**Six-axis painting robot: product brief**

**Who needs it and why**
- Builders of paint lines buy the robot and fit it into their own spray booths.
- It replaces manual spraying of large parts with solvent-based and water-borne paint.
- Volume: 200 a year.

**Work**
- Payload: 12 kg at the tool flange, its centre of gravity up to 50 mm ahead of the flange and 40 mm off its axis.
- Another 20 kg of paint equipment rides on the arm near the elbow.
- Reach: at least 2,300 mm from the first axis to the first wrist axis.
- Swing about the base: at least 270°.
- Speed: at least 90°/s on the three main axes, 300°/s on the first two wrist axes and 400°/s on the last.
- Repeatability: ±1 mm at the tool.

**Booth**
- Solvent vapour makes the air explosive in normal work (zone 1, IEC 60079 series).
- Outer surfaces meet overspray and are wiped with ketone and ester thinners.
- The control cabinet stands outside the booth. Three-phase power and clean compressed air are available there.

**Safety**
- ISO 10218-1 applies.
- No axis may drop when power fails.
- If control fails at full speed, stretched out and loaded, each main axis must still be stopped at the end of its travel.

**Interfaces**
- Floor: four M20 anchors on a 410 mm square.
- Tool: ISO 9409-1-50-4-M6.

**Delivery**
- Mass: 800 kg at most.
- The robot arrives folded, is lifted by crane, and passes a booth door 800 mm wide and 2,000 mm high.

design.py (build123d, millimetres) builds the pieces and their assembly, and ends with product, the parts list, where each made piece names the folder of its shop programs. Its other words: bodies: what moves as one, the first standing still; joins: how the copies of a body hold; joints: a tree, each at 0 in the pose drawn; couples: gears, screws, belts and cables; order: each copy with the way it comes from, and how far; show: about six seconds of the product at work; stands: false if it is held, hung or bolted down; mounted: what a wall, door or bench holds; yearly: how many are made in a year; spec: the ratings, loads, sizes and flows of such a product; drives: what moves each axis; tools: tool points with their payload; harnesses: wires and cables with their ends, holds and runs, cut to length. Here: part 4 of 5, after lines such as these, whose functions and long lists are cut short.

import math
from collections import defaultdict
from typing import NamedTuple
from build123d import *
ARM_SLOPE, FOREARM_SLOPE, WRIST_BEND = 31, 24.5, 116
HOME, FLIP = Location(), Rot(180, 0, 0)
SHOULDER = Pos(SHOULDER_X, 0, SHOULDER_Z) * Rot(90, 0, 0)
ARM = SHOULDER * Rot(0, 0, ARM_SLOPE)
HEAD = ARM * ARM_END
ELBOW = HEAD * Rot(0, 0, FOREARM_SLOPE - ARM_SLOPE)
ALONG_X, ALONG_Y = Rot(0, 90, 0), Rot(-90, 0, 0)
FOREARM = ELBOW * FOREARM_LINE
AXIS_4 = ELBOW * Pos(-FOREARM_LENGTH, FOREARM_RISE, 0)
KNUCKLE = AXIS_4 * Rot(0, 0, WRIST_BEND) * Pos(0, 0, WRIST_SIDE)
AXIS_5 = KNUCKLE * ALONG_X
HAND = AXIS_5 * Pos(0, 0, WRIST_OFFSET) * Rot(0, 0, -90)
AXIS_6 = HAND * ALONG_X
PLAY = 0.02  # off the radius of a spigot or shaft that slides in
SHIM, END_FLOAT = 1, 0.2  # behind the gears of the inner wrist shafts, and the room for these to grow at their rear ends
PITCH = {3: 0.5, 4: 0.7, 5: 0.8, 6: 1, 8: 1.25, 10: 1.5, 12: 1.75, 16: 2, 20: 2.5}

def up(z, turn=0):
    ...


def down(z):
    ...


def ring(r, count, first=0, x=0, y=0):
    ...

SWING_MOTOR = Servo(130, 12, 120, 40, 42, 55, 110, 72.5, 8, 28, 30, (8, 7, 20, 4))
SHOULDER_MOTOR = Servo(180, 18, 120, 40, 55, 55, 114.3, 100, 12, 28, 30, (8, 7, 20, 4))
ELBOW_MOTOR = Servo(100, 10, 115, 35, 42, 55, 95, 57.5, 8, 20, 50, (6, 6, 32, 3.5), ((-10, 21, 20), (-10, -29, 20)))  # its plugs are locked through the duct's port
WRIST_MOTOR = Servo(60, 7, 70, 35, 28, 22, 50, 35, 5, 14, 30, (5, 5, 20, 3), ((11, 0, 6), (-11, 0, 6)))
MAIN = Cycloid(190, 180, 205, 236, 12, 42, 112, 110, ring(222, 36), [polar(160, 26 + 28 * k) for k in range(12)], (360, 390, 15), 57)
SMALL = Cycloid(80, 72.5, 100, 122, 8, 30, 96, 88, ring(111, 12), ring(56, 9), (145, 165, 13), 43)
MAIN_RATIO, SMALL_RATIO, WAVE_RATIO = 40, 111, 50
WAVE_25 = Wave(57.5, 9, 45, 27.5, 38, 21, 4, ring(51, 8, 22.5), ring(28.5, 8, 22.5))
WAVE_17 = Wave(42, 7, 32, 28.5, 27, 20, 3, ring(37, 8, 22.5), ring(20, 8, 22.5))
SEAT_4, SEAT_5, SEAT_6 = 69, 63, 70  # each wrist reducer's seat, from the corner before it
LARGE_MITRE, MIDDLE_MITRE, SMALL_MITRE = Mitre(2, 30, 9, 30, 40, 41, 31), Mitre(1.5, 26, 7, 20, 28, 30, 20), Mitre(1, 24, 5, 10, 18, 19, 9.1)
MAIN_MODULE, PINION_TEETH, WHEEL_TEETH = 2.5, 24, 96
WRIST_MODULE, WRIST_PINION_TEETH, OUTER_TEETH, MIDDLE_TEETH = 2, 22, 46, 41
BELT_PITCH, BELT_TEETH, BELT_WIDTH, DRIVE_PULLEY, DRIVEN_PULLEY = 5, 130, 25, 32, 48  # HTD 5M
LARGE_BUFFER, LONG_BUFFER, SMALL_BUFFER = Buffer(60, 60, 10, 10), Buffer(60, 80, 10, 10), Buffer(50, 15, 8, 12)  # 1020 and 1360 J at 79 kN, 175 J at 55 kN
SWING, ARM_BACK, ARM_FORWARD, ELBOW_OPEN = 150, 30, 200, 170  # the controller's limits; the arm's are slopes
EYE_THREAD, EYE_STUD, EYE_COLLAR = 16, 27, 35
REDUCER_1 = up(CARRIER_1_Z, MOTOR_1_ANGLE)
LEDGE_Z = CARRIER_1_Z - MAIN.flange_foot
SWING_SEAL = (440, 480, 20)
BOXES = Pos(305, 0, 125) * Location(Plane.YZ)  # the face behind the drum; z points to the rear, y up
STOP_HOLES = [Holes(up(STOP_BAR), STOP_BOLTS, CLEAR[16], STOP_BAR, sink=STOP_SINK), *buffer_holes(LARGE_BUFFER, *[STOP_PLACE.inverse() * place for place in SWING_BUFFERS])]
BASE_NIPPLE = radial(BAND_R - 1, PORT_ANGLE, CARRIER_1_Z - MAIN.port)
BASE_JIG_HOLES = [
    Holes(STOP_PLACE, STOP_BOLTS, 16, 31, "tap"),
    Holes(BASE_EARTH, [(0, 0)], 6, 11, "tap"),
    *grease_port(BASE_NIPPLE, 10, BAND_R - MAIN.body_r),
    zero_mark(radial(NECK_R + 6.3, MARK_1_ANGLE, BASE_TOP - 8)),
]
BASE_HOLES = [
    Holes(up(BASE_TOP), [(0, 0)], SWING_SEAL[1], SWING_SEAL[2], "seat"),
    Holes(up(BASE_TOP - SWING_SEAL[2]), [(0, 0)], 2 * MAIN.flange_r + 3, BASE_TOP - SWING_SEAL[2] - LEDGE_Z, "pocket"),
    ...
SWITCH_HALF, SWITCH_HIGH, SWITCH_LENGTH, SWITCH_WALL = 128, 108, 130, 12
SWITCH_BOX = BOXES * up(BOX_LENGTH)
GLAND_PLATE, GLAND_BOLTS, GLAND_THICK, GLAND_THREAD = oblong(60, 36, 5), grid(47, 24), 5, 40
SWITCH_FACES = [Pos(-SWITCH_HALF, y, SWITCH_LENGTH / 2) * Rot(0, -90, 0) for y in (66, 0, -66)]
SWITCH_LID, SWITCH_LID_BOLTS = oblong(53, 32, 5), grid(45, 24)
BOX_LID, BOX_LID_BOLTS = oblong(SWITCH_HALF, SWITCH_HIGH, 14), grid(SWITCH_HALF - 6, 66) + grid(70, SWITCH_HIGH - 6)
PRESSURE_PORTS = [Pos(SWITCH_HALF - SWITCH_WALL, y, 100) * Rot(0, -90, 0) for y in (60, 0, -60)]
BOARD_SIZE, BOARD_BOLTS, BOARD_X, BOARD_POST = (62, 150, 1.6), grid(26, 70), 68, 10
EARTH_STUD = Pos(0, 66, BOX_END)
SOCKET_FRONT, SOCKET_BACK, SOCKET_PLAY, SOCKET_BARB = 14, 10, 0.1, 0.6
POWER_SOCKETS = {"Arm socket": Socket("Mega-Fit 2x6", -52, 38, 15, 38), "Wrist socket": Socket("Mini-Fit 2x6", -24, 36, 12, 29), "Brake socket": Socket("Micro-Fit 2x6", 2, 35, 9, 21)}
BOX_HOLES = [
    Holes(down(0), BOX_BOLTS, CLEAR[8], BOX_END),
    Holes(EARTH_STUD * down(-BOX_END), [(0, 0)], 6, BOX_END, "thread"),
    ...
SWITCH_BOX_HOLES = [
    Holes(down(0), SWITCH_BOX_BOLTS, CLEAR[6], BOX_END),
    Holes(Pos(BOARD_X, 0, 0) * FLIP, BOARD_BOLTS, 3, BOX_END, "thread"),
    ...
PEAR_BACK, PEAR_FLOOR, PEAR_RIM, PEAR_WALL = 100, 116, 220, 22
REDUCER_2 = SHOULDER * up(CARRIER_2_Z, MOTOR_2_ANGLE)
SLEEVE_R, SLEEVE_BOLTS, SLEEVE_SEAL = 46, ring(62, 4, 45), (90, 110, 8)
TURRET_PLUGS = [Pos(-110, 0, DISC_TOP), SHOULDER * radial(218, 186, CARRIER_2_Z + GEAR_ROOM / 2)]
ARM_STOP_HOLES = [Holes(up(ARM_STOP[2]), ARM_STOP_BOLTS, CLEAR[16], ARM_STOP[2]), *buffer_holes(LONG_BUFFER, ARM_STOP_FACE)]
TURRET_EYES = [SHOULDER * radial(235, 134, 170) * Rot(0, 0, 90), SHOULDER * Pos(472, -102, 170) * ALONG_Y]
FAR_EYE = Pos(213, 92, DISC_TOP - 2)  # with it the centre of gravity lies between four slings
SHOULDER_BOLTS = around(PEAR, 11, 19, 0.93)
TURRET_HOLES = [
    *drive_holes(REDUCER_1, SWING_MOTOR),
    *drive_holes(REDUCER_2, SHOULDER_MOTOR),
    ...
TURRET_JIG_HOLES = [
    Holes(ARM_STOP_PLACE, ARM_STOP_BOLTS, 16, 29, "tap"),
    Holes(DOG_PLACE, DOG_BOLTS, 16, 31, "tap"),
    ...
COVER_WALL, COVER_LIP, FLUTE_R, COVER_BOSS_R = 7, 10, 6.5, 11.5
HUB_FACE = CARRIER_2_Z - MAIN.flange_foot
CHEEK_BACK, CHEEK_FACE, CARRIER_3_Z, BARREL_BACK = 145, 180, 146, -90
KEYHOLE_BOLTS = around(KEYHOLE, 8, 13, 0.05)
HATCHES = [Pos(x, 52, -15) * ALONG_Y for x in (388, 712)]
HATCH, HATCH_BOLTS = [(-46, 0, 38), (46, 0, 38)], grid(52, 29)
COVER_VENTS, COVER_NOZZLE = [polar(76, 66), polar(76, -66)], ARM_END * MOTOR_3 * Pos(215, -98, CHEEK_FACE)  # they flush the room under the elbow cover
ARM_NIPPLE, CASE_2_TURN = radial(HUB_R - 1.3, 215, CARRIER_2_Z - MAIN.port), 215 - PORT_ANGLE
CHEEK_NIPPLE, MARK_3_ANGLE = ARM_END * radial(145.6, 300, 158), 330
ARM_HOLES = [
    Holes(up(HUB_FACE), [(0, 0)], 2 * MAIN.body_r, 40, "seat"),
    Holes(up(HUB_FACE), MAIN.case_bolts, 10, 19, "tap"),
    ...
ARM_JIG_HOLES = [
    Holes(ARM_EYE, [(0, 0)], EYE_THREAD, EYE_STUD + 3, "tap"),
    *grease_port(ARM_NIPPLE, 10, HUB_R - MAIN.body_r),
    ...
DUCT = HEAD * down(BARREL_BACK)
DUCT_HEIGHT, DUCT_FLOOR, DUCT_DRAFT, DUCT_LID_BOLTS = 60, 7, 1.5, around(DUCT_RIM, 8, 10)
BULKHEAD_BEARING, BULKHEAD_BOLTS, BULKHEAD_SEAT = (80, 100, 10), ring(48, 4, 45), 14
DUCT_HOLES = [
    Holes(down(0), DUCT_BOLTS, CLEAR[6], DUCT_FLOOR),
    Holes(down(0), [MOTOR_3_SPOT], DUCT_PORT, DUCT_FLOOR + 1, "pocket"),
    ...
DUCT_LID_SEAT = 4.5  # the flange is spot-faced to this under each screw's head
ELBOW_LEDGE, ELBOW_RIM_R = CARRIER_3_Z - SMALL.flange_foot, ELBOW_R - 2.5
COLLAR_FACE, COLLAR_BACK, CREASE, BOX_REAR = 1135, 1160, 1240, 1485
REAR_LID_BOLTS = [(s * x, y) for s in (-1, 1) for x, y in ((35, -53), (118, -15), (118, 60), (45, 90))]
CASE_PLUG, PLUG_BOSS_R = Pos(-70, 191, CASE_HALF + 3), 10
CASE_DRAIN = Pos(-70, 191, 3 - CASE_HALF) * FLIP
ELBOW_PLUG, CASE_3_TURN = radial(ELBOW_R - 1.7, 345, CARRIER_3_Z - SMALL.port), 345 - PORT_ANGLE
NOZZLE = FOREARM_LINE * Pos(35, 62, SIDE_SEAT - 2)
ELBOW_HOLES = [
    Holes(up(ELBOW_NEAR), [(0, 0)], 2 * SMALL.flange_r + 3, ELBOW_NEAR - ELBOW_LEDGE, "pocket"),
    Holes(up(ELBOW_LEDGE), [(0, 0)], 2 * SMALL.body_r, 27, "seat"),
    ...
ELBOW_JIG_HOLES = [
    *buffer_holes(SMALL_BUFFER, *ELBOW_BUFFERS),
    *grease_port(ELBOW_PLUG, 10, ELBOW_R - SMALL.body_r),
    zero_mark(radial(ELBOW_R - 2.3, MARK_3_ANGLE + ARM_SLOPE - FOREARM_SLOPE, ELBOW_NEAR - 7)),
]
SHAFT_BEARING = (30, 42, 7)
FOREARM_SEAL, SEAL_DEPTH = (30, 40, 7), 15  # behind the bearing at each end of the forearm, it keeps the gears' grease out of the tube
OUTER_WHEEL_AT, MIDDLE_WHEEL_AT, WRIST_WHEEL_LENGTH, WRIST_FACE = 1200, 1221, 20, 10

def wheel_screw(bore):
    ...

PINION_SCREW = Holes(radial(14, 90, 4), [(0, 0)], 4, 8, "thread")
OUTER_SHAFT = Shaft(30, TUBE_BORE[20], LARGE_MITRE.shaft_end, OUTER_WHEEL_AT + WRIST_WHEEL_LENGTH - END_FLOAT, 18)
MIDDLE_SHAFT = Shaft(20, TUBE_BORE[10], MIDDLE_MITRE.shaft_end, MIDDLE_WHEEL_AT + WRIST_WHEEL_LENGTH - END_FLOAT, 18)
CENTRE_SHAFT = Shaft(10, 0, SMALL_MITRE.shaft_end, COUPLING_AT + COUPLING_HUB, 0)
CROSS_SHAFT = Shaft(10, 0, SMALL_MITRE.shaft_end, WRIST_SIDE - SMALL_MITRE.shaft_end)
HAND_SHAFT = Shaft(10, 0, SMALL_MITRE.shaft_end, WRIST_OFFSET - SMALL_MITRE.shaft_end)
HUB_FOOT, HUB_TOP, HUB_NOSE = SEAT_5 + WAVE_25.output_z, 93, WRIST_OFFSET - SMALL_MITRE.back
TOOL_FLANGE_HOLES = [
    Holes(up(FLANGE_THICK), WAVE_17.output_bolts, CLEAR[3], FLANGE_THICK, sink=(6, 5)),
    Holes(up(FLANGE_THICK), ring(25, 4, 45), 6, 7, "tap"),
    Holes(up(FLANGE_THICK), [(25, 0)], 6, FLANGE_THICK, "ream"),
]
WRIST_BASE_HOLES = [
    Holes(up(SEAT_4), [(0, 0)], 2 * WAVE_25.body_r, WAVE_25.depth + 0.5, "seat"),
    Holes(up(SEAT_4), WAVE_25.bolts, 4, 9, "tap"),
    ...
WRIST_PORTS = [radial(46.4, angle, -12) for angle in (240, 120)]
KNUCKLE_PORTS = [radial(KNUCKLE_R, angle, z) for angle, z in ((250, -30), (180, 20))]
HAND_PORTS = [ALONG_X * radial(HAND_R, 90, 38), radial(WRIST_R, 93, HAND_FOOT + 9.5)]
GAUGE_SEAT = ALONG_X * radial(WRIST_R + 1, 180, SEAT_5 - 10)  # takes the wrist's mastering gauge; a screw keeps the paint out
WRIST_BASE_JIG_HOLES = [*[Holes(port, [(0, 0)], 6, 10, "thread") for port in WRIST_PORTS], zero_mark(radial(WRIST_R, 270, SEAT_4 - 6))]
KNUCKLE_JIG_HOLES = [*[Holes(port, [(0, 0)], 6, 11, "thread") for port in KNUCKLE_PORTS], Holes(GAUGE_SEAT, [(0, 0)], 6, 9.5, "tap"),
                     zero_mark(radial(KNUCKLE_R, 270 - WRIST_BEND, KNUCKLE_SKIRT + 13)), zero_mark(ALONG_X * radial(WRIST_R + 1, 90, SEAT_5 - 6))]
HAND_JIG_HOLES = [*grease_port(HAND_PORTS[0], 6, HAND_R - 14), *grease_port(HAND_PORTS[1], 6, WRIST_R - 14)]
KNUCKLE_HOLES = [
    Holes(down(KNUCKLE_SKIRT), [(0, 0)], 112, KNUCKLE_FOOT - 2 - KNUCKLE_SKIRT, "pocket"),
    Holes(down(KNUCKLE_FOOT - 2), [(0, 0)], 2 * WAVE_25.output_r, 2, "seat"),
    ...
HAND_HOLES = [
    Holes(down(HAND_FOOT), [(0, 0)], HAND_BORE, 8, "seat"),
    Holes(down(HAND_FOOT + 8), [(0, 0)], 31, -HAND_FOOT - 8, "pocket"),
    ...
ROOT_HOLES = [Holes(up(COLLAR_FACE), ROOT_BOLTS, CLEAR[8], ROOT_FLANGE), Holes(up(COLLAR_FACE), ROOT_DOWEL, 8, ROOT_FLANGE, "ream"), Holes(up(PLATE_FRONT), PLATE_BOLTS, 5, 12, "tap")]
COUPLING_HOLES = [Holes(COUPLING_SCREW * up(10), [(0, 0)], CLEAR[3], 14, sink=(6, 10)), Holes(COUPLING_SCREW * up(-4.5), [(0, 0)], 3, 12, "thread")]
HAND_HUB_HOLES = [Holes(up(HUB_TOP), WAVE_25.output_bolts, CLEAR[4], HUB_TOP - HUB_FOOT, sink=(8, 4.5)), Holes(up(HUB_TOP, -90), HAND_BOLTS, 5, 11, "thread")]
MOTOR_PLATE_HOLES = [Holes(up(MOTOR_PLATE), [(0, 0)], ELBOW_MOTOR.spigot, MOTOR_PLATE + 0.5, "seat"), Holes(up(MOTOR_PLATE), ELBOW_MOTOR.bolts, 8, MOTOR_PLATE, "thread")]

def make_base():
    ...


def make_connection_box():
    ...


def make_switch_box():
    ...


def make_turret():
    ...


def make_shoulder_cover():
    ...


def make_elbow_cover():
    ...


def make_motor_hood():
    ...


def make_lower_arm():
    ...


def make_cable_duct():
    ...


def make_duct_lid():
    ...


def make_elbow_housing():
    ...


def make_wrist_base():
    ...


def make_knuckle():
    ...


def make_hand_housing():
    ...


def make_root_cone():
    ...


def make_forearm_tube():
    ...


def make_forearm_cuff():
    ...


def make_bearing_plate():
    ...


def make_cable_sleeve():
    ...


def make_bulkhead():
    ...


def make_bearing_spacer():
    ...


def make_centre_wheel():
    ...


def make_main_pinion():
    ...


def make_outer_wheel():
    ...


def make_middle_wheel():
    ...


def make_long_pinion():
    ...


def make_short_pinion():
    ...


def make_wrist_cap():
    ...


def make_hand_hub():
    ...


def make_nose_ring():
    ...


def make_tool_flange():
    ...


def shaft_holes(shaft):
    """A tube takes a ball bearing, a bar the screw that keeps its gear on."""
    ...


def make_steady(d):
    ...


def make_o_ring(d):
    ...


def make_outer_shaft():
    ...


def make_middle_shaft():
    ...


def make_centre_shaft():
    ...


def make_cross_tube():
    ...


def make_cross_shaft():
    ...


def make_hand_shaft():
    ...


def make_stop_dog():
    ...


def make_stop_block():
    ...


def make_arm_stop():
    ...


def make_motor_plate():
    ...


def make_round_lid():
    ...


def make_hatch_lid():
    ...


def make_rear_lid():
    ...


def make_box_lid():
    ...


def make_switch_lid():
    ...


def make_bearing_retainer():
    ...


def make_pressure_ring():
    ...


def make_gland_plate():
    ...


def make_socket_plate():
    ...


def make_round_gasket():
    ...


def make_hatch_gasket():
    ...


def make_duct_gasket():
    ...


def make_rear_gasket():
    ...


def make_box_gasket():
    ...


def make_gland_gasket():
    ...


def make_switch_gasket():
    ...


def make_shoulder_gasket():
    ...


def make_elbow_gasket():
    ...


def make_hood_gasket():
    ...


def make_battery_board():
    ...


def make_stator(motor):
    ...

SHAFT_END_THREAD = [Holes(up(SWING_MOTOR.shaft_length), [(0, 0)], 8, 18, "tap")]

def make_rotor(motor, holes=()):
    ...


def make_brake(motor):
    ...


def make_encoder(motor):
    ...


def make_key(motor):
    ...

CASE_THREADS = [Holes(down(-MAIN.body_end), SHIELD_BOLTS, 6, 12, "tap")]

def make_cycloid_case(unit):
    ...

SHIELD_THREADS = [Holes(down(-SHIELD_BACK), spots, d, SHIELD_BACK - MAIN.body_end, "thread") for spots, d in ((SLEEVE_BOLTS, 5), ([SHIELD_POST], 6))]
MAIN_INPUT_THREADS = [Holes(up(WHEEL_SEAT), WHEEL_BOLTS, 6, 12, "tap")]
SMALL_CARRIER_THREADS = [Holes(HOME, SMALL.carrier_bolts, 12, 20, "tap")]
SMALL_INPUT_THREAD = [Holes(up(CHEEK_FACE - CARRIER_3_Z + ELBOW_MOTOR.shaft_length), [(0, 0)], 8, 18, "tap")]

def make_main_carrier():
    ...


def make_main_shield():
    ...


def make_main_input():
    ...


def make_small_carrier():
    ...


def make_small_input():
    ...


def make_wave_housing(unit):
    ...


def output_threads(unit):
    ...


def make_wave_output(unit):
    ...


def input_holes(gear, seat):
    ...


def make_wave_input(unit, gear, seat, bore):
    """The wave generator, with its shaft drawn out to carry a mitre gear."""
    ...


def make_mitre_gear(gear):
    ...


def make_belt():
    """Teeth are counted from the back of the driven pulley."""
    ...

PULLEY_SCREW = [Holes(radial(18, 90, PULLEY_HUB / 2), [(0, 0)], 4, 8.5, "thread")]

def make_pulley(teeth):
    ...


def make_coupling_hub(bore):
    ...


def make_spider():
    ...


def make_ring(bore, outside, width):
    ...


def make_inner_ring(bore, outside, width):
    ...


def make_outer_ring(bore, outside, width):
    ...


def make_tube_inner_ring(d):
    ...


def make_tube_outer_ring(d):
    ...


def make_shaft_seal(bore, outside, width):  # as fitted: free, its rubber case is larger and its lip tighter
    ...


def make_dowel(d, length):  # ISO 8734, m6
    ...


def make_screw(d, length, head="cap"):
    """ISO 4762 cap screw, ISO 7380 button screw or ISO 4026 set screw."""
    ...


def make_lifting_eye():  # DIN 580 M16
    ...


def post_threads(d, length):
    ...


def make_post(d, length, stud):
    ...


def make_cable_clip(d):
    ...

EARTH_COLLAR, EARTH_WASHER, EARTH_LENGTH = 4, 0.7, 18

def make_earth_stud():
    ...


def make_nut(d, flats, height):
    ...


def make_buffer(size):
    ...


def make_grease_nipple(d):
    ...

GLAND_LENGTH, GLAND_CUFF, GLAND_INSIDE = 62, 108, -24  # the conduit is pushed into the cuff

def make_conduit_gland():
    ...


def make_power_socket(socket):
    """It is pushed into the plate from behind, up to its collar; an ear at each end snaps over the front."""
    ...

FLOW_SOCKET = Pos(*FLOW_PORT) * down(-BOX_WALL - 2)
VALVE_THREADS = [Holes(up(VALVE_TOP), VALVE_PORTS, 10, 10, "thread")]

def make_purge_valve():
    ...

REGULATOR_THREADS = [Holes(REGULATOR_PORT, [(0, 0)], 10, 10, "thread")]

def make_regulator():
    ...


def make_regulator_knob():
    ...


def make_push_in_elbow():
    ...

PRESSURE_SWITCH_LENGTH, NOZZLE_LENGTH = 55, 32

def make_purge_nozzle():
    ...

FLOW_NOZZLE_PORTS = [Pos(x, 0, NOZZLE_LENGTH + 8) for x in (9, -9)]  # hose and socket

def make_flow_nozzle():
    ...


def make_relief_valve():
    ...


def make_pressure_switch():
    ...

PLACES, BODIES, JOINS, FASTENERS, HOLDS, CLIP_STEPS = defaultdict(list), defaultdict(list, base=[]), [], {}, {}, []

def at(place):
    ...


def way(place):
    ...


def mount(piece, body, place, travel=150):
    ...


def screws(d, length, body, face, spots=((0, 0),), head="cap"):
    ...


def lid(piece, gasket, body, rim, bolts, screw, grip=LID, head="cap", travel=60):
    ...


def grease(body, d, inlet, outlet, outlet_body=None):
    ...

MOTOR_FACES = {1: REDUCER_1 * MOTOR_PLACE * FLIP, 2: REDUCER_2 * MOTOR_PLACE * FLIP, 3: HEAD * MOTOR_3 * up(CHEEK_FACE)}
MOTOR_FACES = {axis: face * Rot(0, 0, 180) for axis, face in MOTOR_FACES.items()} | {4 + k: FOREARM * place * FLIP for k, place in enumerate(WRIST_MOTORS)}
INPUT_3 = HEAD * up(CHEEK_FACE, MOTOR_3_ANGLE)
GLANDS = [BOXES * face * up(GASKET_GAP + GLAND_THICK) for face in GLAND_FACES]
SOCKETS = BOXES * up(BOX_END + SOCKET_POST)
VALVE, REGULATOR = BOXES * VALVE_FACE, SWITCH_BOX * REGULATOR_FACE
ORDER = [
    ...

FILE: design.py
    *lid("Shoulder cover", "Shoulder gasket", "turret", SHOULDER * up(PEAR_RIM), SHOULDER_BOLTS, (6, 20), COVER_LIP, travel=200),
    *lid("Elbow cover", "Elbow gasket", "arm", HEAD * up(CHEEK_FACE), KEYHOLE_BOLTS, (6, 20), COVER_LIP, travel=100),
    *lid("Duct lid", "Duct gasket", "arm", DUCT * up(DUCT_HEIGHT), DUCT_LID_BOLTS, (5, 16), DUCT_LID_SEAT, travel=150),
    *lid("Rear lid", "Rear gasket", "forearm", FOREARM * up(BOX_REAR), REAR_LID_BOLTS, (5, 12), head="button"),
    *[step for hatch in HATCHES for step in lid("Hatch lid", "Hatch gasket", "arm", ARM * hatch, HATCH_BOLTS, (5, 12), head="button", travel=30)],
    *lid("Box lid", "Box gasket", "base", SWITCH_BOX * up(SWITCH_LENGTH), BOX_LID_BOLTS, (5, 12)),
    *[step for face in SWITCH_FACES for step in lid("Switch lid", "Switch gasket", "base", SWITCH_BOX * face, SWITCH_LID_BOLTS, (4, 10), travel=30)],
    *[screws(8, 10, "forearm", ELBOW * place, head="button") for place in (CASE_PLUG, CASE_DRAIN)],
    *grease("base", 10, BASE_NIPPLE, TURRET_PLUGS[0], "turret"),
    *grease("arm", 10, ARM * ARM_NIPPLE, TURRET_PLUGS[1], "turret"),
    *grease("arm", 10, ARM * CHEEK_NIPPLE, ELBOW * ELBOW_PLUG, "forearm"),
    *grease("forearm", 6, *[AXIS_4 * port for port in WRIST_PORTS]),
    *grease("knuckle", 6, *[KNUCKLE * port for port in KNUCKLE_PORTS]),
    *grease("hand", 6, *[HAND * port for port in HAND_PORTS]),
    screws(6, 8, "knuckle", KNUCKLE * GAUGE_SEAT, head="button"),
    *[mount("Lifting eye", "turret", eye, 40) for eye in (*TURRET_EYES, FAR_EYE)],
]


def copies(piece, shape):
    return [place * shape for place in PLACES[piece]]


def screw_copies(d, length, head="cap"):
    return copies(f"{head.capitalize()} screw M{d}x{length}", make_screw(d, length, head))


if __name__ == "__main__":
    assembly = Compound(children=[
        *copies("Base", make_base()),  # Base
        *copies("Main reducer case", make_cycloid_case(MAIN)),  # Main reducer case
        *copies("Main reducer seal", make_shaft_seal(*MAIN.seal)),  # Main reducer seal
        *copies("Main reducer carrier", make_main_carrier()),  # Main reducer carrier
        *copies("Main reducer input", make_main_input()),  # Main reducer input
        *copies("Centre wheel", make_centre_wheel()),  # Centre wheel
        *copies("Swing seal", make_shaft_seal(*SWING_SEAL)),  # Swing seal
        *copies("Turret", make_turret()),  # Turret
        *copies("Cable sleeve", make_cable_sleeve()),  # Cable sleeve
        *copies("Sleeve seal", make_shaft_seal(*SLEEVE_SEAL)),  # Sleeve seal
        *copies("Main reducer shield", make_main_shield()),  # Main reducer shield
        *copies("Cable post 60", make_post(6, 60, 8)),  # Cable post 60
        *copies("Cable post 40", make_post(6, 40, 8)),  # Cable post 40
        *copies("Cable clip 24", make_cable_clip(24)),  # Cable clip 24
        *copies("Stop dog", make_stop_dog()),  # Stop dog
        *copies("Stop block", make_stop_block()),  # Stop block
        *copies("Arm stop", make_arm_stop()),  # Arm stop
        *copies("Large buffer", make_buffer(LARGE_BUFFER)),  # Large buffer
        *copies("Long buffer", make_buffer(LONG_BUFFER)),  # Long buffer
        *copies("Small buffer", make_buffer(SMALL_BUFFER)),  # Small buffer
        *copies("Grease nipple M6", make_grease_nipple(6)),  # Grease nipple M6
        *copies("Grease nipple M10", make_grease_nipple(10)),  # Grease nipple M10
        *copies("Swing motor stator", make_stator(SWING_MOTOR)),  # Swing motor stator
        *copies("Swing motor rotor", make_rotor(SWING_MOTOR, SHAFT_END_THREAD)),  # Swing motor rotor
        *copies("Swing motor brake", make_brake(SWING_MOTOR)),  # Swing motor brake
        *copies("Swing motor encoder", make_encoder(SWING_MOTOR)),  # Swing motor encoder
        *copies("Key 8x7x20", make_key(SWING_MOTOR)),  # Key 8x7x20
        *copies("Main pinion", make_main_pinion()),  # Main pinion
        *copies("End washer", make_ring(8.5, 34, 3)),  # End washer
        *copies("Cable clip 21", make_cable_clip(21)),  # Cable clip 21
        *copies("Cable clip 17", make_cable_clip(17)),  # Cable clip 17
        *copies("Lower arm", make_lower_arm()),  # Lower arm
        *copies("Lifting eye", make_lifting_eye()),  # Lifting eye
        *copies("Shoulder motor stator", make_stator(SHOULDER_MOTOR)),  # Shoulder motor stator
        *copies("Shoulder motor rotor", make_rotor(SHOULDER_MOTOR, SHAFT_END_THREAD)),  # Shoulder motor rotor
        *copies("Shoulder motor brake", make_brake(SHOULDER_MOTOR)),  # Shoulder motor brake
        *copies("Shoulder motor encoder", make_encoder(SHOULDER_MOTOR)),  # Shoulder motor encoder
        *copies("Elbow housing", make_elbow_housing()),  # Elbow housing
        *copies("Elbow reducer case", make_cycloid_case(SMALL)),  # Elbow reducer case
        *copies("Elbow reducer seal", make_shaft_seal(*SMALL.seal)),  # Elbow reducer seal
        *copies("Elbow reducer carrier", make_small_carrier()),  # Elbow reducer carrier
        *copies("Elbow reducer input", make_small_input()),  # Elbow reducer input
        *copies("Cable clip 26", make_cable_clip(26)),  # Cable clip 26
        *copies("Bulkhead bearing inner ring", make_inner_ring(*BULKHEAD_BEARING)),  # Bulkhead bearing inner ring
        *copies("Bulkhead bearing outer ring", make_outer_ring(*BULKHEAD_BEARING)),  # Bulkhead bearing outer ring
        *copies("Bulkhead seal", make_shaft_seal(*BULKHEAD_BEARING)),  # Bulkhead seal
        *copies("Input seal", make_shaft_seal(25, 40, 7)),  # Input seal
        *copies("Input bearing inner ring", make_inner_ring(20, 42, 12)),  # Input bearing inner ring
        *copies("Input bearing outer ring", make_outer_ring(20, 42, 12)),  # Input bearing outer ring
        *copies("Bearing retainer", make_bearing_retainer()),  # Bearing retainer
        *copies("Bearing spacer", make_bearing_spacer()),  # Bearing spacer
        *copies("Pressure ring", make_pressure_ring()),  # Pressure ring
        *copies("Dowel 10x32", make_dowel(10, 32)),  # Dowel 10x32
        *copies("Dowel 8x20", make_dowel(8, 20)),  # Dowel 8x20
        *copies("Dowel 5x16", make_dowel(5, 16)),  # Dowel 5x16
        *copies("Key 6x6x32", make_key(ELBOW_MOTOR)),  # Key 6x6x32
        *copies("Driven pulley", make_pulley(DRIVEN_PULLEY)),  # Driven pulley
        *copies("Elbow motor stator", make_stator(ELBOW_MOTOR)),  # Elbow motor stator
        *copies("Elbow motor rotor", make_rotor(ELBOW_MOTOR)),  # Elbow motor rotor
        *copies("Elbow motor brake", make_brake(ELBOW_MOTOR)),  # Elbow motor brake
        *copies("Elbow motor encoder", make_encoder(ELBOW_MOTOR)),  # Elbow motor encoder
        *copies("Motor plate", make_motor_plate()),  # Motor plate
        *copies("Drive pulley", make_pulley(DRIVE_PULLEY)),  # Drive pulley
        *copies("Timing belt", make_belt()),  # Timing belt
        *copies("Cable duct", make_cable_duct()),  # Cable duct
        *copies("Bulkhead", make_bulkhead()),  # Bulkhead
        *copies("Forearm tube", make_forearm_tube()),  # Forearm tube
        *copies("Root cone", make_root_cone()),  # Root cone
        *copies("Forearm cuff", make_forearm_cuff()),  # Forearm cuff
        *copies("Bearing plate", make_bearing_plate()),  # Bearing plate
        *copies("Forearm seal", make_shaft_seal(*FOREARM_SEAL)),  # Forearm seal
        *copies("Shaft bearing inner ring", make_inner_ring(*SHAFT_BEARING)),  # Shaft bearing inner ring
        *copies("Shaft bearing outer ring", make_outer_ring(*SHAFT_BEARING)),  # Shaft bearing outer ring
        *copies("Outer shaft", make_outer_shaft()),  # Outer shaft
        *copies("Large mitre gear", make_mitre_gear(LARGE_MITRE)),  # Large mitre gear
        *copies("Outer wheel", make_outer_wheel()),  # Outer wheel
        *copies("Middle shaft", make_middle_shaft()),  # Middle shaft
        *copies("Large steady", make_steady(20)),  # Large steady
        *copies("Large steady O-ring", make_o_ring(20)),  # Large steady O-ring
        *copies("Tube bearing 20 inner ring", make_tube_inner_ring(20)),  # Tube bearing 20 inner ring
        *copies("Tube bearing 20 outer ring", make_tube_outer_ring(20)),  # Tube bearing 20 outer ring
        *copies("Thrust washer 20", make_ring(20.1, 23, SHIM)),  # Thrust washer 20
        *copies("Middle mitre gear", make_mitre_gear(MIDDLE_MITRE)),  # Middle mitre gear
        *copies("Middle wheel", make_middle_wheel()),  # Middle wheel
        *copies("Centre shaft", make_centre_shaft()),  # Centre shaft
        *copies("Small steady", make_steady(10)),  # Small steady
        *copies("Small steady O-ring", make_o_ring(10)),  # Small steady O-ring
        *copies("Tube bearing 10 inner ring", make_tube_inner_ring(10)),  # Tube bearing 10 inner ring
        *copies("Tube bearing 10 outer ring", make_tube_outer_ring(10)),  # Tube bearing 10 outer ring
        *copies("Thrust washer 10", make_ring(10.1, 12, SHIM)),  # Thrust washer 10

        *copies("Small mitre gear", make_mitre_gear(SMALL_MITRE)),  # Small mitre gear
        *copies("Gear washer", make_ring(4.3, 12, 1)),  # Gear washer
        *copies("Shaft hub", make_coupling_hub(CENTRE_SHAFT.d)),  # Shaft hub
        *copies("Coupling spider", make_spider()),  # Coupling spider
        *copies("Motor hub", make_coupling_hub(WRIST_MOTOR.shaft - PLAY)),  # Motor hub
        *copies("Wrist base", make_wrist_base()),  # Wrist base
        *copies("Wrist motor stator", make_stator(WRIST_MOTOR)),  # Wrist motor stator
        *copies("Wrist motor rotor", make_rotor(WRIST_MOTOR)),  # Wrist motor rotor
        *copies("Wrist motor brake", make_brake(WRIST_MOTOR)),  # Wrist motor brake
        *copies("Wrist motor encoder", make_encoder(WRIST_MOTOR)),  # Wrist motor encoder
        *copies("Key 5x5x20", make_key(WRIST_MOTOR)),  # Key 5x5x20
        *copies("Long pinion", make_long_pinion()),  # Long pinion
        *copies("Short pinion", make_short_pinion()),  # Short pinion
        *copies("Purge nozzle", make_purge_nozzle()),  # Purge nozzle
        *copies("Flow nozzle", make_flow_nozzle()),  # Flow nozzle
        *copies("Reducer 4 housing", make_wave_housing(WAVE_25)),  # Reducer 4 housing
        *copies("Reducer 4 output", make_wave_output(WAVE_25)),  # Reducer 4 output
        *copies("Reducer 4 input", make_wave_input(WAVE_25, LARGE_MITRE, SEAT_4, 25)),  # Reducer 4 input
        *copies("Cross tube", make_cross_tube()),  # Cross tube
        *copies("Cross shaft", make_cross_shaft()),  # Cross shaft
        *copies("Knuckle", make_knuckle()),  # Knuckle
        *copies("Cross bearing inner ring", make_inner_ring(20, 32, 7)),  # Cross bearing inner ring
        *copies("Cross bearing outer ring", make_outer_ring(20, 32, 7)),  # Cross bearing outer ring
        *copies("Reducer 5 housing", make_wave_housing(WAVE_25)),  # Reducer 5 housing
        *copies("Reducer 5 output", make_wave_output(WAVE_25)),  # Reducer 5 output
        *copies("Reducer 5 input", make_wave_input(WAVE_25, MIDDLE_MITRE, SEAT_5, 13)),  # Reducer 5 input
        *copies("Hand shaft", make_hand_shaft()),  # Hand shaft
        *copies("Wrist cap", make_wrist_cap()),  # Wrist cap
        *copies("Hand hub", make_hand_hub()),  # Hand hub
        *copies("Hand bearing inner ring", make_inner_ring(10, 19, 5)),  # Hand bearing inner ring
        *copies("Hand bearing outer ring", make_outer_ring(10, 19, 5)),  # Hand bearing outer ring
        *copies("Hand housing", make_hand_housing()),  # Hand housing
        *copies("Reducer 6 housing", make_wave_housing(WAVE_17)),  # Reducer 6 housing
        *copies("Reducer 6 output", make_wave_output(WAVE_17)),  # Reducer 6 output
        *copies("Reducer 6 input", make_wave_input(WAVE_17, SMALL_MITRE, SEAT_6, 0)),  # Reducer 6 input
        *copies("Nose ring", make_nose_ring()),  # Nose ring
        *copies("Tool flange", make_tool_flange()),  # Tool flange
        *copies("Connection box", make_connection_box()),  # Connection box
        *copies("Earth stud", make_earth_stud()),  # Earth stud
        *copies("Switch box", make_switch_box()),  # Switch box
        *copies("Board post", make_post(3, BOARD_POST, 6)),  # Board post
        *copies("Battery board", make_battery_board()),  # Battery board
        *copies("Pressure switch", make_pressure_switch()),  # Pressure switch
        *copies("Gland gasket", make_gland_gasket()),  # Gland gasket
        *copies("Gland plate", make_gland_plate()),  # Gland plate
        *copies("Power gland", make_conduit_gland()),  # Power gland
        *copies("Gland nut", make_nut(GLAND_THREAD, 46, 6)),  # Gland nut
        *copies("Signal gland", make_conduit_gland()),  # Signal gland
        *copies("Air gland", make_conduit_gland()),  # Air gland
        *copies("Socket plate", make_socket_plate()),  # Socket plate
        *copies("Arm socket", make_power_socket(POWER_SOCKETS["Arm socket"])),  # Arm socket
        *copies("Wrist socket", make_power_socket(POWER_SOCKETS["Wrist socket"])),  # Wrist socket
        *copies("Brake socket", make_power_socket(POWER_SOCKETS["Brake socket"])),  # Brake socket
        *copies("Regulator", make_regulator()),  # Regulator
        *copies("Regulator knob", make_regulator_knob()),  # Regulator knob
        *copies("Purge valve", make_purge_valve()),  # Purge valve
        *copies("Relief valve", make_relief_valve()),  # Relief valve
        *copies("Push-in elbow", make_push_in_elbow()),  # Push-in elbow
        *copies("Earth lock washer", make_ring(6.4, 11, EARTH_WASHER)),  # Earth lock washer
        *copies("Earth nut", make_nut(6, 10, 5.2)),  # Earth nut
        *copies("Round gasket", make_round_gasket()),  # Round gasket
        *copies("Round lid", make_round_lid()),  # Round lid
        *copies("Hood gasket", make_hood_gasket()),  # Hood gasket
        *copies("Motor hood", make_motor_hood()),  # Motor hood
        *copies("Shoulder gasket", make_shoulder_gasket()),  # Shoulder gasket
        *copies("Shoulder cover", make_shoulder_cover()),  # Shoulder cover
        *copies("Elbow gasket", make_elbow_gasket()),  # Elbow gasket
        *copies("Elbow cover", make_elbow_cover()),  # Elbow cover
        *copies("Duct gasket", make_duct_gasket()),  # Duct gasket
        *copies("Duct lid", make_duct_lid()),  # Duct lid
        *copies("Rear gasket", make_rear_gasket()),  # Rear gasket
        *copies("Rear lid", make_rear_lid()),  # Rear lid
        *copies("Hatch gasket", make_hatch_gasket()),  # Hatch gasket
        *copies("Hatch lid", make_hatch_lid()),  # Hatch lid
        *copies("Box gasket", make_box_gasket()),  # Box gasket
        *copies("Box lid", make_box_lid()),  # Box lid
        *copies("Switch gasket", make_switch_gasket()),  # Switch gasket
        *copies("Switch lid", make_switch_lid()),  # Switch lid
        *screw_copies(3, 6),  # Cap screw M3x6
        *screw_copies(3, 8),  # Cap screw M3x8
        *screw_copies(3, 12),  # Cap screw M3x12
        *screw_copies(3, 16),  # Cap screw M3x16
        *screw_copies(3, 20),  # Cap screw M3x20
        *screw_copies(4, 10),  # Cap screw M4x10
        *screw_copies(4, 12),  # Cap screw M4x12
        *screw_copies(4, 16),  # Cap screw M4x16
        *screw_copies(5, 12),  # Cap screw M5x12
        *screw_copies(5, 16),  # Cap screw M5x16
        *screw_copies(5, 20),  # Cap screw M5x20
        *screw_copies(5, 25),  # Cap screw M5x25
        *screw_copies(6, 12),  # Cap screw M6x12
        *screw_copies(6, 16),  # Cap screw M6x16
        *screw_copies(6, 20),  # Cap screw M6x20
        *screw_copies(8, 16),  # Cap screw M8x16
        *screw_copies(8, 20),  # Cap screw M8x20
        *screw_copies(8, 25),  # Cap screw M8x25
        *screw_copies(8, 30),  # Cap screw M8x30
        *screw_copies(10, 25),  # Cap screw M10x25
        *screw_copies(10, 35),  # Cap screw M10x35
        *screw_copies(12, 35),  # Cap screw M12x35
        *screw_copies(12, 55),  # Cap screw M12x55
        *screw_copies(12, 120),  # Cap screw M12x120
        *screw_copies(16, 55),  # Cap screw M16x55
        *screw_copies(16, 70),  # Cap screw M16x70
        *screw_copies(16, 90),  # Cap screw M16x90
        *screw_copies(4, 8, "button"),  # Button screw M4x8
        *screw_copies(5, 12, "button"),  # Button screw M5x12
        *screw_copies(6, 8, "button"),  # Button screw M6x8
        *screw_copies(8, 10, "button"),  # Button screw M8x10
        *screw_copies(10, 10, "button"),  # Button screw M10x10
        *screw_copies(4, 8, "set"),  # Set screw M4x8
    ])


# ================================================================ product
CREAM = "#e9e3c9 paint"


def threads(tables):
    return [{"male": False, "d": h.d, "pitch": PITCH[h.d], "from": at(h.on * Pos(*spot)), "to": at(h.on * Pos(*spot, -h.depth))} for h in tables if h.kind in ("tap", "thread") for spot in h.spots]


def stud(d, length, pitch=None):
    return [{"male": True, "d": d, "pitch": pitch or PITCH[d], "from": [0, 0, 0], "to": [0, 0, -length]}]


def made(material, finish, *names, holes=()):
    return {name: {"folder": name.lower().replace(" ", "_"), "material": material, "finish": finish} | ({"threads": threads(holes)} if holes else {}) for name in names}


def bought(what, grams, finish="bright steel", tapped=(), material="steel"):
    return {"bought": what, "material": material, "finish": finish, "grams": grams} | ({"threads": tapped} if tapped else {})


def motor_parts(name, what, grams, holes=()):
    what = f"AC servo motor 400 V, {what}, with 24 V spring-applied brake and 17-bit multi-turn encoder"
    finishes = {"stator": "black paint", "rotor": "bright steel", "brake": "dark grey paint", "encoder": "black plastic"}
    return {f"{name} {part}": bought(what, g, finish, threads(holes) if part == "rotor" else ()) for (part, finish), g in zip(finishes.items(), grams)}


def wave_parts(axis, what, unit, gear, seat, grams):
    what = f"strain wave reducer unit {what}, {WAVE_RATIO} to 1, crossed roller output bearing, input shaft {gear.bore}"
    return {f"Reducer {axis} housing": bought(what, grams[0], CREAM), f"Reducer {axis} output": bought(what, grams[1], tapped=threads(output_threads(unit))),
            f"Reducer {axis} input": bought(what, grams[2], tapped=threads(input_holes(gear, seat)))}


def bearing_parts(name, entry):
    return {f"{name} inner ring": entry, f"{name} outer ring": entry}


MAIN_REDUCER = f"hollow cycloidal reducer, 3136 N m, {MAIN_RATIO} to 1, with its two angular contact main bearings and oil seal"
ELBOW_REDUCER = f"cycloidal reducer, 1078 N m, {SMALL_RATIO} to 1, with its two angular contact main bearings and oil seal"
A356, BAR, GEAR_STEEL = "aluminium A356", "aluminium 6061-T6", "alloy steel 42CrMo4"
PIECES = {
    **made("cast iron", CREAM, "Base", holes=BASE_HOLES + BASE_JIG_HOLES),
    **made("ductile iron", CREAM, "Turret", holes=TURRET_HOLES + TURRET_JIG_HOLES),  # EN-GJS-500-7; it takes the blows of the stops of axes 1 and 2
    **made(A356, CREAM, "Lower arm", holes=ARM_HOLES + ARM_JIG_HOLES),
    **made(A356, CREAM, "Elbow housing", holes=ELBOW_HOLES + ELBOW_JIG_HOLES),
    **made(A356, CREAM, "Cable duct", holes=DUCT_HOLES),
    **made(A356, CREAM, "Connection box", holes=BOX_HOLES),
    **made(A356, CREAM, "Switch box", holes=SWITCH_BOX_HOLES),
    **made(A356, CREAM, "Wrist base", holes=WRIST_BASE_HOLES + WRIST_BASE_JIG_HOLES),
    **made(A356, CREAM, "Knuckle", holes=KNUCKLE_HOLES + KNUCKLE_JIG_HOLES),
    **made(A356, CREAM, "Hand housing", holes=HAND_HOLES + HAND_JIG_HOLES),
    **made(A356, CREAM, "Shoulder cover", "Elbow cover", "Motor hood", "Duct lid"),
    **made("cast steel", CREAM, "Root cone", holes=ROOT_HOLES),
    **made("structural steel S355", CREAM, "Forearm tube", "Forearm cuff"),
    **made(BAR, CREAM, "Hand hub", holes=HAND_HUB_HOLES),
    **made(BAR, CREAM, "Wrist cap", "Nose ring"),
    **made(BAR, "aluminium", "Bearing plate", "Cable sleeve", "Bulkhead"),
    **made("sintered bronze", "bronze", "Large steady", "Small steady"),
    **made(BAR, "aluminium", "Motor plate", holes=MOTOR_PLATE_HOLES),
    **made("steel C45", "blackened steel", "Tool flange", holes=TOOL_FLANGE_HOLES),
    **made("steel C45", CREAM, "Stop dog"),
    **made("steel C45", CREAM, "Stop block", holes=STOP_HOLES),
    **made("steel C45", CREAM, "Arm stop", holes=ARM_STOP_HOLES),
    **made("wear steel 450 HB", "blackened steel", "Pressure ring"),
    # The spur gears run at up to 14.5 m/s in fluid grease, NLGI 00. Their bar comes hardened and tempered to 32 HRC, and their teeth are cut last, to ISO 1328 grade 6,
    # so no quench distorts them. At the motors' peaks their flanks carry 680 MPa at most, and bear 780.
    **made(GEAR_STEEL, "bright steel", "Centre wheel", "Main pinion"),
    **made(GEAR_STEEL, "bright steel", "Outer wheel", holes=[wheel_screw(OUTER_SHAFT.d)]),
    **made(GEAR_STEEL, "bright steel", "Middle wheel", holes=[wheel_screw(MIDDLE_SHAFT.d)]),
    **made(GEAR_STEEL, "bright steel", "Long pinion", "Short pinion", holes=[PINION_SCREW]),
    **made("hardened shaft steel", "bright steel", "Outer shaft", "Middle shaft", "Cross tube"),
    **made("hardened shaft steel", "bright steel", "Centre shaft", holes=shaft_holes(CENTRE_SHAFT)),
    **made("hardened shaft steel", "bright steel", "Cross shaft", holes=shaft_holes(CROSS_SHAFT)),
    **made("hardened shaft steel", "bright steel", "Hand shaft", holes=shaft_holes(HAND_SHAFT)),
    **made("aluminium 5052-H32", CREAM, "Round lid", "Hatch lid", "Rear lid", "Box lid", "Switch lid", "Gland plate"),
    **made("mild steel S235", "zinc steel", "Bearing retainer", "Socket plate"),
    # EPDM bears water-borne paint and the ketone and ester thinners; no gasket touches grease.
    **made("rubber EPDM", "black rubber", "Round gasket", "Hatch gasket", "Duct gasket", "Rear gasket", "Shoulder gasket", "Elbow gasket", "Hood gasket", "Box gasket", "Gland gasket", "Switch gasket"),
    **made("FR4", "green", "Battery board"),
    **made("steel C45", "blackened steel", "Bearing spacer"),
    **motor_parts("Swing motor", "3 kW, 14.3 N m, 8.5 A, to 3000 rpm, flange 130", (6600, 3400, 2000, 600), SHAFT_END_THREAD),
    **motor_parts("Shoulder motor", "3.5 kW, 22.3 N m, 10 A, to 3000 rpm, flange 180", (11500, 6500, 4200, 800), SHAFT_END_THREAD),
    **motor_parts("Elbow motor", "2 kW, 6.4 N m, 5.5 A, to 5000 rpm, flange 100", (3500, 1700, 1000, 300)),
    **motor_parts("Wrist motor", "0.4 kW, 1.27 N m, 1.4 A, to 6500 rpm, flange 60", (850, 350, 400, 100)),
    "Main reducer case": bought(MAIN_REDUCER, 27000, CREAM, threads(CASE_THREADS)),
    "Main reducer seal": bought(MAIN_REDUCER, 350, "black rubber", material="rubber FKM"),
    "Main reducer carrier": bought(MAIN_REDUCER, 54000, "grey steel"),
    "Main reducer shield": bought(MAIN_REDUCER, 6900, "grey steel", threads(SHIELD_THREADS)),
    "Main reducer input": bought(MAIN_REDUCER, 5800, tapped=threads(MAIN_INPUT_THREADS)),
    "Elbow reducer case": bought(ELBOW_REDUCER, 8000, "grey steel"),
    "Elbow reducer seal": bought(ELBOW_REDUCER, 80, "black rubber", material="rubber FKM"),
    "Elbow reducer carrier": bought(ELBOW_REDUCER, 9400, "grey steel", threads(SMALL_CARRIER_THREADS)),
    "Elbow reducer input": bought(ELBOW_REDUCER, 600, tapped=threads(SMALL_INPUT_THREAD)),
    **wave_parts(4, "25, 39 N m", WAVE_25, LARGE_MITRE, SEAT_4, (1300, 450, 300)),
    **wave_parts(5, "25, 39 N m", WAVE_25, MIDDLE_MITRE, SEAT_5, (1300, 450, 350)),
    **wave_parts(6, "17, 16 N m", WAVE_17, SMALL_MITRE, SEAT_6, (640, 220, 160)),
    "Large mitre gear": bought("mitre gear, module 2, 30 teeth, hardened and ground, D bore 30", 130),
    "Middle mitre gear": bought("mitre gear, module 1.5, 26 teeth, hardened and ground, D bore 20", 50),
    "Small mitre gear": bought("mitre gear, module 1, 24 teeth, hardened and ground, D bore 10", 17),
    **{name: bought(f"clamp hub of a backlash-free jaw coupling, size 14, bore {bore}", 20, "aluminium", threads(COUPLING_HOLES), "aluminium") for name, bore in (("Shaft hub", 10), ("Motor hub", 14))},
    "Coupling spider": bought("spider of a backlash-free jaw coupling, size 14, 92 Shore A, 7.5 N m, offset to 0.15 mm", 5, "#d9a520 plastic", material="TPU"),
    "Drive pulley": bought(f"timing pulley HTD 5M, {DRIVE_PULLEY} teeth, 25 mm belt, bore 20, keyway", 150, "aluminium", threads(PULLEY_SCREW), "aluminium 6061"),
    "Driven pulley": bought(f"timing pulley HTD 5M, {DRIVEN_PULLEY} teeth, 25 mm belt, bore 20, keyway", 340, "aluminium", threads(PULLEY_SCREW), "aluminium 6061"),
    "Timing belt": bought(f"timing belt round-tooth 5 mm, high-torque grade, antistatic to ISO 9563, 25 wide, endless, 650 long, {BELT_TEETH} teeth", 55, "black rubber", material="rubber") | {"flexible": True},
    **bearing_parts("Bulkhead bearing", bought("sealed thin section ball bearing 6816-2RS, 80 x 100 x 10", 75)),
    **bearing_parts("Shaft bearing", bought("sealed thin section ball bearing 6806-2RS C3, 30 x 42 x 7", 13)),
    **bearing_parts("Input bearing", bought("sealed ball bearing 6004-2RS, 20 x 42 x 12", 35)),
    **bearing_parts("Cross bearing", {"bought": "BEARING 6804"}),
    **bearing_parts("Hand bearing", {"bought": "BEARING 6800"}),
    **bearing_parts("Tube bearing 20", bought("sealed thin section ball bearing 6704-2RS, 20 x 27 x 4", 3)),
    **bearing_parts("Tube bearing 10", bought("sealed thin section ball bearing 6700-2RS, 10 x 15 x 4", 1)),
    "Large steady O-ring": {"bought": "ORING 24x1", "finish": "black rubber"},
    "Small steady O-ring": {"bought": "ORING 12x1", "finish": "black rubber"},
    # Each is picked from a set of 0.8 to 1.2 mm, to give its mitre pair the backlash and its shaft the end float.
    "Thrust washer 20": bought("ground shim washer for a bearing's inner ring, 20 x 23 x 1", 0.8),
    "Thrust washer 10": bought("ground shim washer for a bearing's inner ring, 10 x 12 x 1", 0.3),
    "Swing seal": bought("rotary shaft seal 440 x 480 x 20, FKM", 700, "black rubber", material="rubber FKM"),
    "Bulkhead seal": bought("rotary shaft seal 80 x 100 x 10, FKM", 35, "black rubber", material="rubber FKM"),
    "Input seal": bought("rotary shaft seal 25 x 40 x 7, FKM", 8, "black rubber", material="rubber FKM"),
    "Forearm seal": bought("rotary shaft seal 30 x 40 x 7, FKM", 6, "black rubber", material="rubber FKM"),
    "Sleeve seal": bought("rotary shaft seal 90 x 110 x 8, FKM", 35, "black rubber", material="rubber FKM"),
    **{f"Dowel {d}x{length}": bought(f"dowel pin ISO 8734, {d} m6 x {length}", grams) for d, length, grams in ((10, 32, 20), (8, 20, 8), (5, 16, 2.5))},
    "Key 8x7x20": bought("parallel key DIN 6885 A 8 x 7 x 20", 8),
    "Key 6x6x32": bought("parallel key DIN 6885 A 6 x 6 x 32", 9),
    "Key 5x5x20": bought("parallel key DIN 6885 A 5 x 5 x 20", 4),
    "End washer": bought("shaft end washer 8.5 x 34 x 3", 20),
    "Gear washer": bought("large washer ISO 7093, 4.3 x 12 x 1", 0.8),
    "Lifting eye": bought("eye bolt DIN 580 M16, 700 kg, painted", 280, CREAM, stud(EYE_THREAD, EYE_STUD)),
    **{name: bought(f"polyurethane stop buffer {size.d} x {size.length}, 95 Shore A, stud M{size.stud}", grams, "black rubber", stud(size.stud, size.stud_length))
       for name, size, grams in (("Large buffer", LARGE_BUFFER, 260), ("Long buffer", LONG_BUFFER, 330), ("Small buffer", SMALL_BUFFER, 70))},
    **{f"Grease nipple M{d}": bought(f"grease nipple DIN 71412 M{d}", grams, "zinc steel", stud(d, 5.5)) for d, grams in ((6, 3), (10, 7))},
    **{f"Cable post {n}": bought(f"hexagon spacer M6 x {n}, male and female", 0.6 * n, "zinc steel", stud(6, 8) + threads(post_threads(6, n))) for n in (40, 60)},
    "Earth stud": bought("earth stud M6 with hexagon collar", 10, "brass", stud(6, 9) + [{"male": True, "d": 6, "pitch": 1, "from": [0, 0, EARTH_COLLAR], "to": [0, 0, EARTH_LENGTH]}], "brass"),
    "Earth lock washer": bought("toothed lock washer DIN 6798 A 6.4", 0.4, "zinc steel"),
    "Earth nut": {"bought": "ISO4032 M6"},
    "Board post": bought("hexagon spacer M3 x 10, male and female", 2, "brass", stud(3, 6) + threads(post_threads(3, BOARD_POST)), "brass"),
    **{f"Cable clip {d}": bought(f"rubber-lined cable clip {d} mm, M6", 0.7 * d, "zinc steel") for d in (17, 21, 24, 26)},
    "Power gland": bought("barrier gland M40 for conduit, with face seal, potted round 37 cores", 380, "black plastic", stud(GLAND_THREAD, 22, 1.5), "brass"),
    **{name: bought(f"{socket.plug} panel housing with mounting ears and pin contacts, 600 V", grams, "black plastic", material="PA66") for (name, socket), grams in zip(POWER_SOCKETS.items(), (14, 8, 4))},
    "Signal gland": bought("conduit gland M40 with face seal and 64-pole bulkhead socket, intrinsically safe", 350, "black plastic", stud(GLAND_THREAD, 22, 1.5), "brass"),
    "Air gland": bought("conduit gland M40 with face seal and three bulkhead air unions", 300, "black plastic", stud(GLAND_THREAD, 22, 1.5), "brass"),
    "Gland nut": bought("gland lock nut M40 x 1.5", 28, "brass", [{"male": False, "d": GLAND_THREAD, "pitch": 1.5, "from": [0, 0, 0], "to": [0, 0, 6]}], "brass"),
    "Purge valve": bought("manifold of three air-piloted exhaust valves, with outlet flow switch 300 l/min, intrinsically safe, M8 socket", 3500, "grey paint", threads(VALVE_THREADS), "aluminium"),
    "Regulator": bought("pilot air regulator, 6 mm push-in inlet in its stud, relief silencer", 450, "aluminium", stud(16, 11) + threads(REGULATOR_THREADS), "aluminium"),
    "Regulator knob": bought("pilot air regulator, 6 mm push-in inlet in its stud, relief silencer", 60, "black plastic", material="PA6"),
    "Push-in elbow": bought("push-in elbow M10, 6 mm tube", 14, "#3b62c4 plastic", stud(10, 8), "brass"),
    "Purge nozzle": bought("air nozzle M6 for 6 mm tube", 28, "brass", stud(6, 8), "brass"),
    "Flow nozzle": bought("air nozzle M6 for 6 mm tube, with flow switch 150 l/min, intrinsically safe, M8 socket", 70, "aluminium", stud(6, 8), "aluminium"),
    "Relief valve": bought("enclosure relief valve M20 with spark arrester, opens at 0.08 bar, 800 l/min at 0.15 bar", 90, "aluminium", stud(20, 13), "aluminium"),
    "Pressure switch": bought("differential pressure switch 50 Pa, reference port in its stud, intrinsically safe, M8 socket", 90, "aluminium", stud(10, 9), "aluminium"),
    **FASTENERS,
}


def hinge(name, on, moves, frame, travel=None):
    return {"name": name, "type": "hinge", "on": on, "moves": moves, "at": at(frame), "axis": way(frame)} | ({"range": travel} if travel else {})


def spindle(body, on, frame):
    return hinge(body, on, body, frame)


def couple(follows, drive, ratio, *between, **more):
    return {"follows": follows, "drive": drive, "ratio": ratio, "between": list(between), **more}


# Axis 2 runs from -60 to +110 degrees off the upright, axis 3 through 170 degrees from its folded end.
# The ranges are the controller's, which also keeps the links apart. A buffer lies just past each end of axes 1, 2 and 3.
JOINTS = [
    hinge("axis 1", "base", "turret", up(LEDGE_Z), [-SWING, SWING]),
    hinge("axis 2", "turret", "arm", ARM * up(HUB_FACE), [ARM_BACK - ARM_SLOPE, ARM_FORWARD - ARM_SLOPE]),
    hinge("axis 3", "arm", "forearm", HEAD * down(ELBOW_LEDGE), [0, ELBOW_OPEN]),
    hinge("axis 4", "forearm", "knuckle", AXIS_4 * up(SEAT_4), [-360, 360]),
    hinge("axis 5", "knuckle", "hand", AXIS_5 * up(SEAT_5), [-360, 360]),
    hinge("axis 6", "hand", "flange", AXIS_6 * up(SEAT_6), [-360, 360]),
    spindle("centre gear 1", "turret", REDUCER_1), spindle("rotor 1", "turret", MOTOR_FACES[1] * FLIP),
    spindle("centre gear 2", "turret", REDUCER_2), spindle("rotor 2", "turret", MOTOR_FACES[2] * FLIP),
    spindle("input 3", "arm", INPUT_3), spindle("rotor 3", "arm", MOTOR_FACES[3]),
    spindle("input 4", "forearm", AXIS_4 * up(SEAT_4)), spindle("outer shaft", "forearm", FOREARM * up(OUTER_WHEEL_AT)), spindle("rotor 4", "forearm", MOTOR_FACES[4] * FLIP),
    spindle("input 5", "knuckle", AXIS_5 * up(SEAT_5)), spindle("cross tube", "knuckle", KNUCKLE * up(-MIDDLE_MITRE.back)),
    spindle("middle shaft", "forearm", FOREARM * up(MIDDLE_WHEEL_AT)), spindle("rotor 5", "forearm", MOTOR_FACES[5] * FLIP),
    spindle("input 6", "hand", AXIS_6 * up(SEAT_6)), spindle("hand shaft", "hand", AXIS_5 * up(HUB_NOSE)),
    spindle("cross shaft", "knuckle", KNUCKLE * up(-MIDDLE_MITRE.back)), spindle("rotor 6", "forearm", MOTOR_FACES[6] * FLIP),
]
MAIN_STAGE = WHEEL_TEETH / PINION_TEETH
# The wrist is a differential. Its ratios below hold while the axes before stand still; when these turn, the controller adds their angles:
# middle shaft = -(cross tube + axis 4), cross shaft = hand shaft + axis 5, rotor 6 = -(cross shaft + axis 4). Only the first terms are listed
COUPLES = [
    couple("centre gear 1", "axis 1", -MAIN_RATIO, "Main reducer input-1", "Main reducer carrier-1", unit=True),
    couple("rotor 1", "centre gear 1", -MAIN_STAGE, "Main pinion-1", "Centre wheel-1"),
    couple("centre gear 2", "axis 2", MAIN_RATIO, "Main reducer input-2", "Main reducer shield-2", unit=True),
    couple("rotor 2", "centre gear 2", -MAIN_STAGE, "Main pinion-2", "Centre wheel-2"),
    couple("input 3", "axis 3", -SMALL_RATIO, "Elbow reducer input-1", "Elbow reducer case-1", unit=True),
    {"follows": "rotor 3", "drive": "input 3", "between": ["Drive pulley-1", "Driven pulley-1"], "belt": "Timing belt-1"},
    couple("input 4", "axis 4", -WAVE_RATIO, "Reducer 4 input-1", "Reducer 4 output-1", unit=True),
    couple("outer shaft", "input 4", -1, "Large mitre gear-1", "Large mitre gear-2"),
    couple("rotor 4", "outer shaft", -OUTER_TEETH / WRIST_PINION_TEETH, "Long pinion-1", "Outer wheel-1"),
    couple("input 5", "axis 5", -WAVE_RATIO, "Reducer 5 input-1", "Reducer 5 output-1", unit=True),
    couple("cross tube", "input 5", 1, "Middle mitre gear-3", "Middle mitre gear-4"),
    couple("middle shaft", "cross tube", -1, "Middle mitre gear-1", "Middle mitre gear-2"),
    couple("rotor 5", "middle shaft", -MIDDLE_TEETH / WRIST_PINION_TEETH, "Short pinion-1", "Middle wheel-1"),
    couple("input 6", "axis 6", -WAVE_RATIO, "Reducer 6 input-1", "Reducer 6 output-1", unit=True),
    couple("hand shaft", "input 6", 1, "Small mitre gear-5", "Small mitre gear-6"),
    couple("cross shaft", "hand shaft", 1, "Small mitre gear-3", "Small mitre gear-4"),
    couple("rotor 6", "cross shaft", -1, "Small mitre gear-1", "Small mitre gear-2"),
]


def drive(axis, motor, copy, rated, peak, speed, **more):
    return {"joint": f"axis {axis}", "by": [f"{motor} motor stator-{copy}", f"{motor} motor rotor-{copy}"], "rated": rated, "peak": peak, "speed": speed, "brake": True, **more}


# Axes 1 to 3: motor torque x ratio (160, 160, 166.5) x 0.8. The wrist's reducers bear less than its motors give.
# Motor 6 turns with axis 4 as well as with axis 5
DRIVES = [drive(1, "Swing", 1, 1830, 5400, 100), drive(2, "Shoulder", 1, 2850, 7100, 100), drive(3, "Elbow", 1, 850, 2500, 100),
          drive(4, "Wrist", 1, 39, 98, 360), drive(5, "Wrist", 2, 39, 98, 360, **{"with": "axis 4"}), drive(6, "Wrist", 3, 16, 34, 450, **{"with": "axis 5"})]


def plug(copy, kind, mouth, **more):
    return {"on": copy, "by": kind, "at": at(mouth), "out": way(mouth), "row": way(mouth * ALONG_Y), **more}


def via(frame, *spots):
    return [at(frame * Pos(*spot)) for spot in spots]


def breakout(frame, **more):
    return {"at": at(frame), "along": way(frame * ALONG_X), **more}


# The controller stands outside the booth. Through the power conduit, whose cores are potted in their gland and end on three plugs inside the purged box, it gives
#   U, V, W of each axis: its servo amplifier, 400 V, with the amps below and three times as much for seconds;
#   the brakes: one safe 24 V output for each axis, 3.7 A in all. All these wires are insulated for 600 V.
# Through the signal conduit, behind its safety barriers,
#   the encoders: 5 V, 0.1 A each, and an RS-485 pair to the axis's amplifier; the battery board adds 3.6 V, 0.1 mA each, at the plug;
#   three pressure switches and two flow switches: 12 V, 10 mA, in the two-channel stop chain, which drops the contactors and the brakes.
# Each of these intrinsically safe circuits lies inside a screen, which is earthed at its barrier, and a 600 V jacket.
# The breakers and fuses of all these are in the controller; the cells have their fuse and diodes on the board.
# The third conduit brings purge air from the regulator of the air unit outside the booth. Two hoses take it to the far ends of the housing,
# at the wrist motors and under the elbow cover, and it flows back past motors 3, 2 and 1 to the purge valve.
# It also brings pilot air, which opens that valve through the regulator while the controller purges; without it the valve shuts.
# The purge time counts only while air flows both at the wrist motors and out of the valve. The relief valve guards the housing if that stays shut.
# The chambers lie in series, and all three pressure switches sense the last one, where the pressure is lowest
MOTOR_LEADS = {1: ("Swing motor encoder-1", 2.5, 8.5, 0.9), 2: ("Shoulder motor encoder-1", 2.5, 10, 1.1), 3: ("Elbow motor encoder-1", 1.5, 5.5, 0.8),
               **{3 + k: (f"Wrist motor encoder-{k}", 0.5, 1.4, 0.3) for k in (1, 2, 3)}}  # mm2, motor amps, brake amps
AIR_UNIONS = [GLANDS[2] * Pos(*spot) * down(GLAND_INSIDE) for spot in ring(10, 3)]
SWITCHES = {**{f"switch {k}": (f"Pressure switch-{k}", SWITCH_BOX * port * up(PRESSURE_SWITCH_LENGTH)) for k, port in enumerate(PRESSURE_PORTS, 1)},
            "inflow": ("Flow nozzle-1", ELBOW * NOZZLE * FLOW_NOZZLE_PORTS[1]), "outflow": ("Purge valve-1", VALVE * FLOW_SOCKET)}
ENDS = {
    **{name: plug("Socket plate-1", socket.plug, SOCKETS * socket.place * up(-SOCKET_BACK) * Rot(0, 180, 0), drawn=name + "-1", mates="Power tails." + name) for name, socket in POWER_SOCKETS.items()},
    "signal": plug("Signal gland-1", "push-pull 64", GLANDS[1] * down(GLAND_INSIDE)),
    **{f"air {k}": plug("Air gland-1", "fitting", AIR_UNIONS[k]) for k in (1, 2)},
    "battery": {"board": "Battery board-1", "ref": "J1"},
    "purge 1": plug("Flow nozzle-1", "fitting", ELBOW * NOZZLE * FLOW_NOZZLE_PORTS[0]),
    "purge 2": plug("Purge nozzle-1", "fitting", ARM * COVER_NOZZLE * up(NOZZLE_LENGTH)),
    **{end: plug(copy, "M8 3", socket, keyed="marker sleeve") for end, (copy, socket) in SWITCHES.items()},
}
# The floor cable comes off with its gland plate: its plugs and its earth lug pass the port behind that.
TAIL_ENDS = {
    "power": plug("Power gland-1", "mould", GLANDS[0] * down(GLAND_INSIDE)),
    **{name: plug(name + "-1", socket.plug, SOCKETS * socket.place * up(SOCKET_FRONT)) for name, socket in POWER_SOCKETS.items()},
    "earth": plug("Earth stud-1", "ring M6", BOXES * EARTH_STUD * up(EARTH_COLLAR, 135) * ALONG_X, row=way(BOXES)),
}


def screened(name, d, end, first, cores, screen_pin):
    """A cable from the signal plug, where its cores and then its screen take the pins from "first" on. A core is its net, far pin, colour and amps."""
    return {"kind": f"{len(cores)}x0.14 screened twisted-pair robot cable, thin-wall ETFE, 600 V", "d": d, "from": "signal", "to": end,
            "cores": [[net, str(first + k), str(pin), colour, amps] for k, (net, pin, colour, amps) in enumerate([*cores, (name + "_SCREEN", screen_pin, "screen", 0)])]}

# Pins of U, V, W, PE, BRAKE+ and BRAKE-. The M23 power insert is 5 + PE, with its earth contact in place 3; an M8 plug has the pins 1, 3 and 4.
POWER_PINS = {"M23 6": (1, 2, 6, 3, 4, 5), "Mini-Fit 2x3": (1, 2, 3, 4, 5, 6)}
WIRES, TAILS = [], [["PE", "power.37", "earth.1", "4 mm2 flex 600 V green-yellow"]]
CORDS = [{"kind": "PU hose 6x4", "d": 6, "from": f"air {k}", "to": f"purge {k}"} for k in (1, 2)]
CORDS += [screened(f"S{k}", 3.2, end, 40 + 3 * k, [(f"S{k}+", 1, "brown", 0.01), (f"S{k}-", 3, "blue", 0.01)], 4) for k, end in enumerate(SWITCHES, 1)]
BATTERY_CORES = []
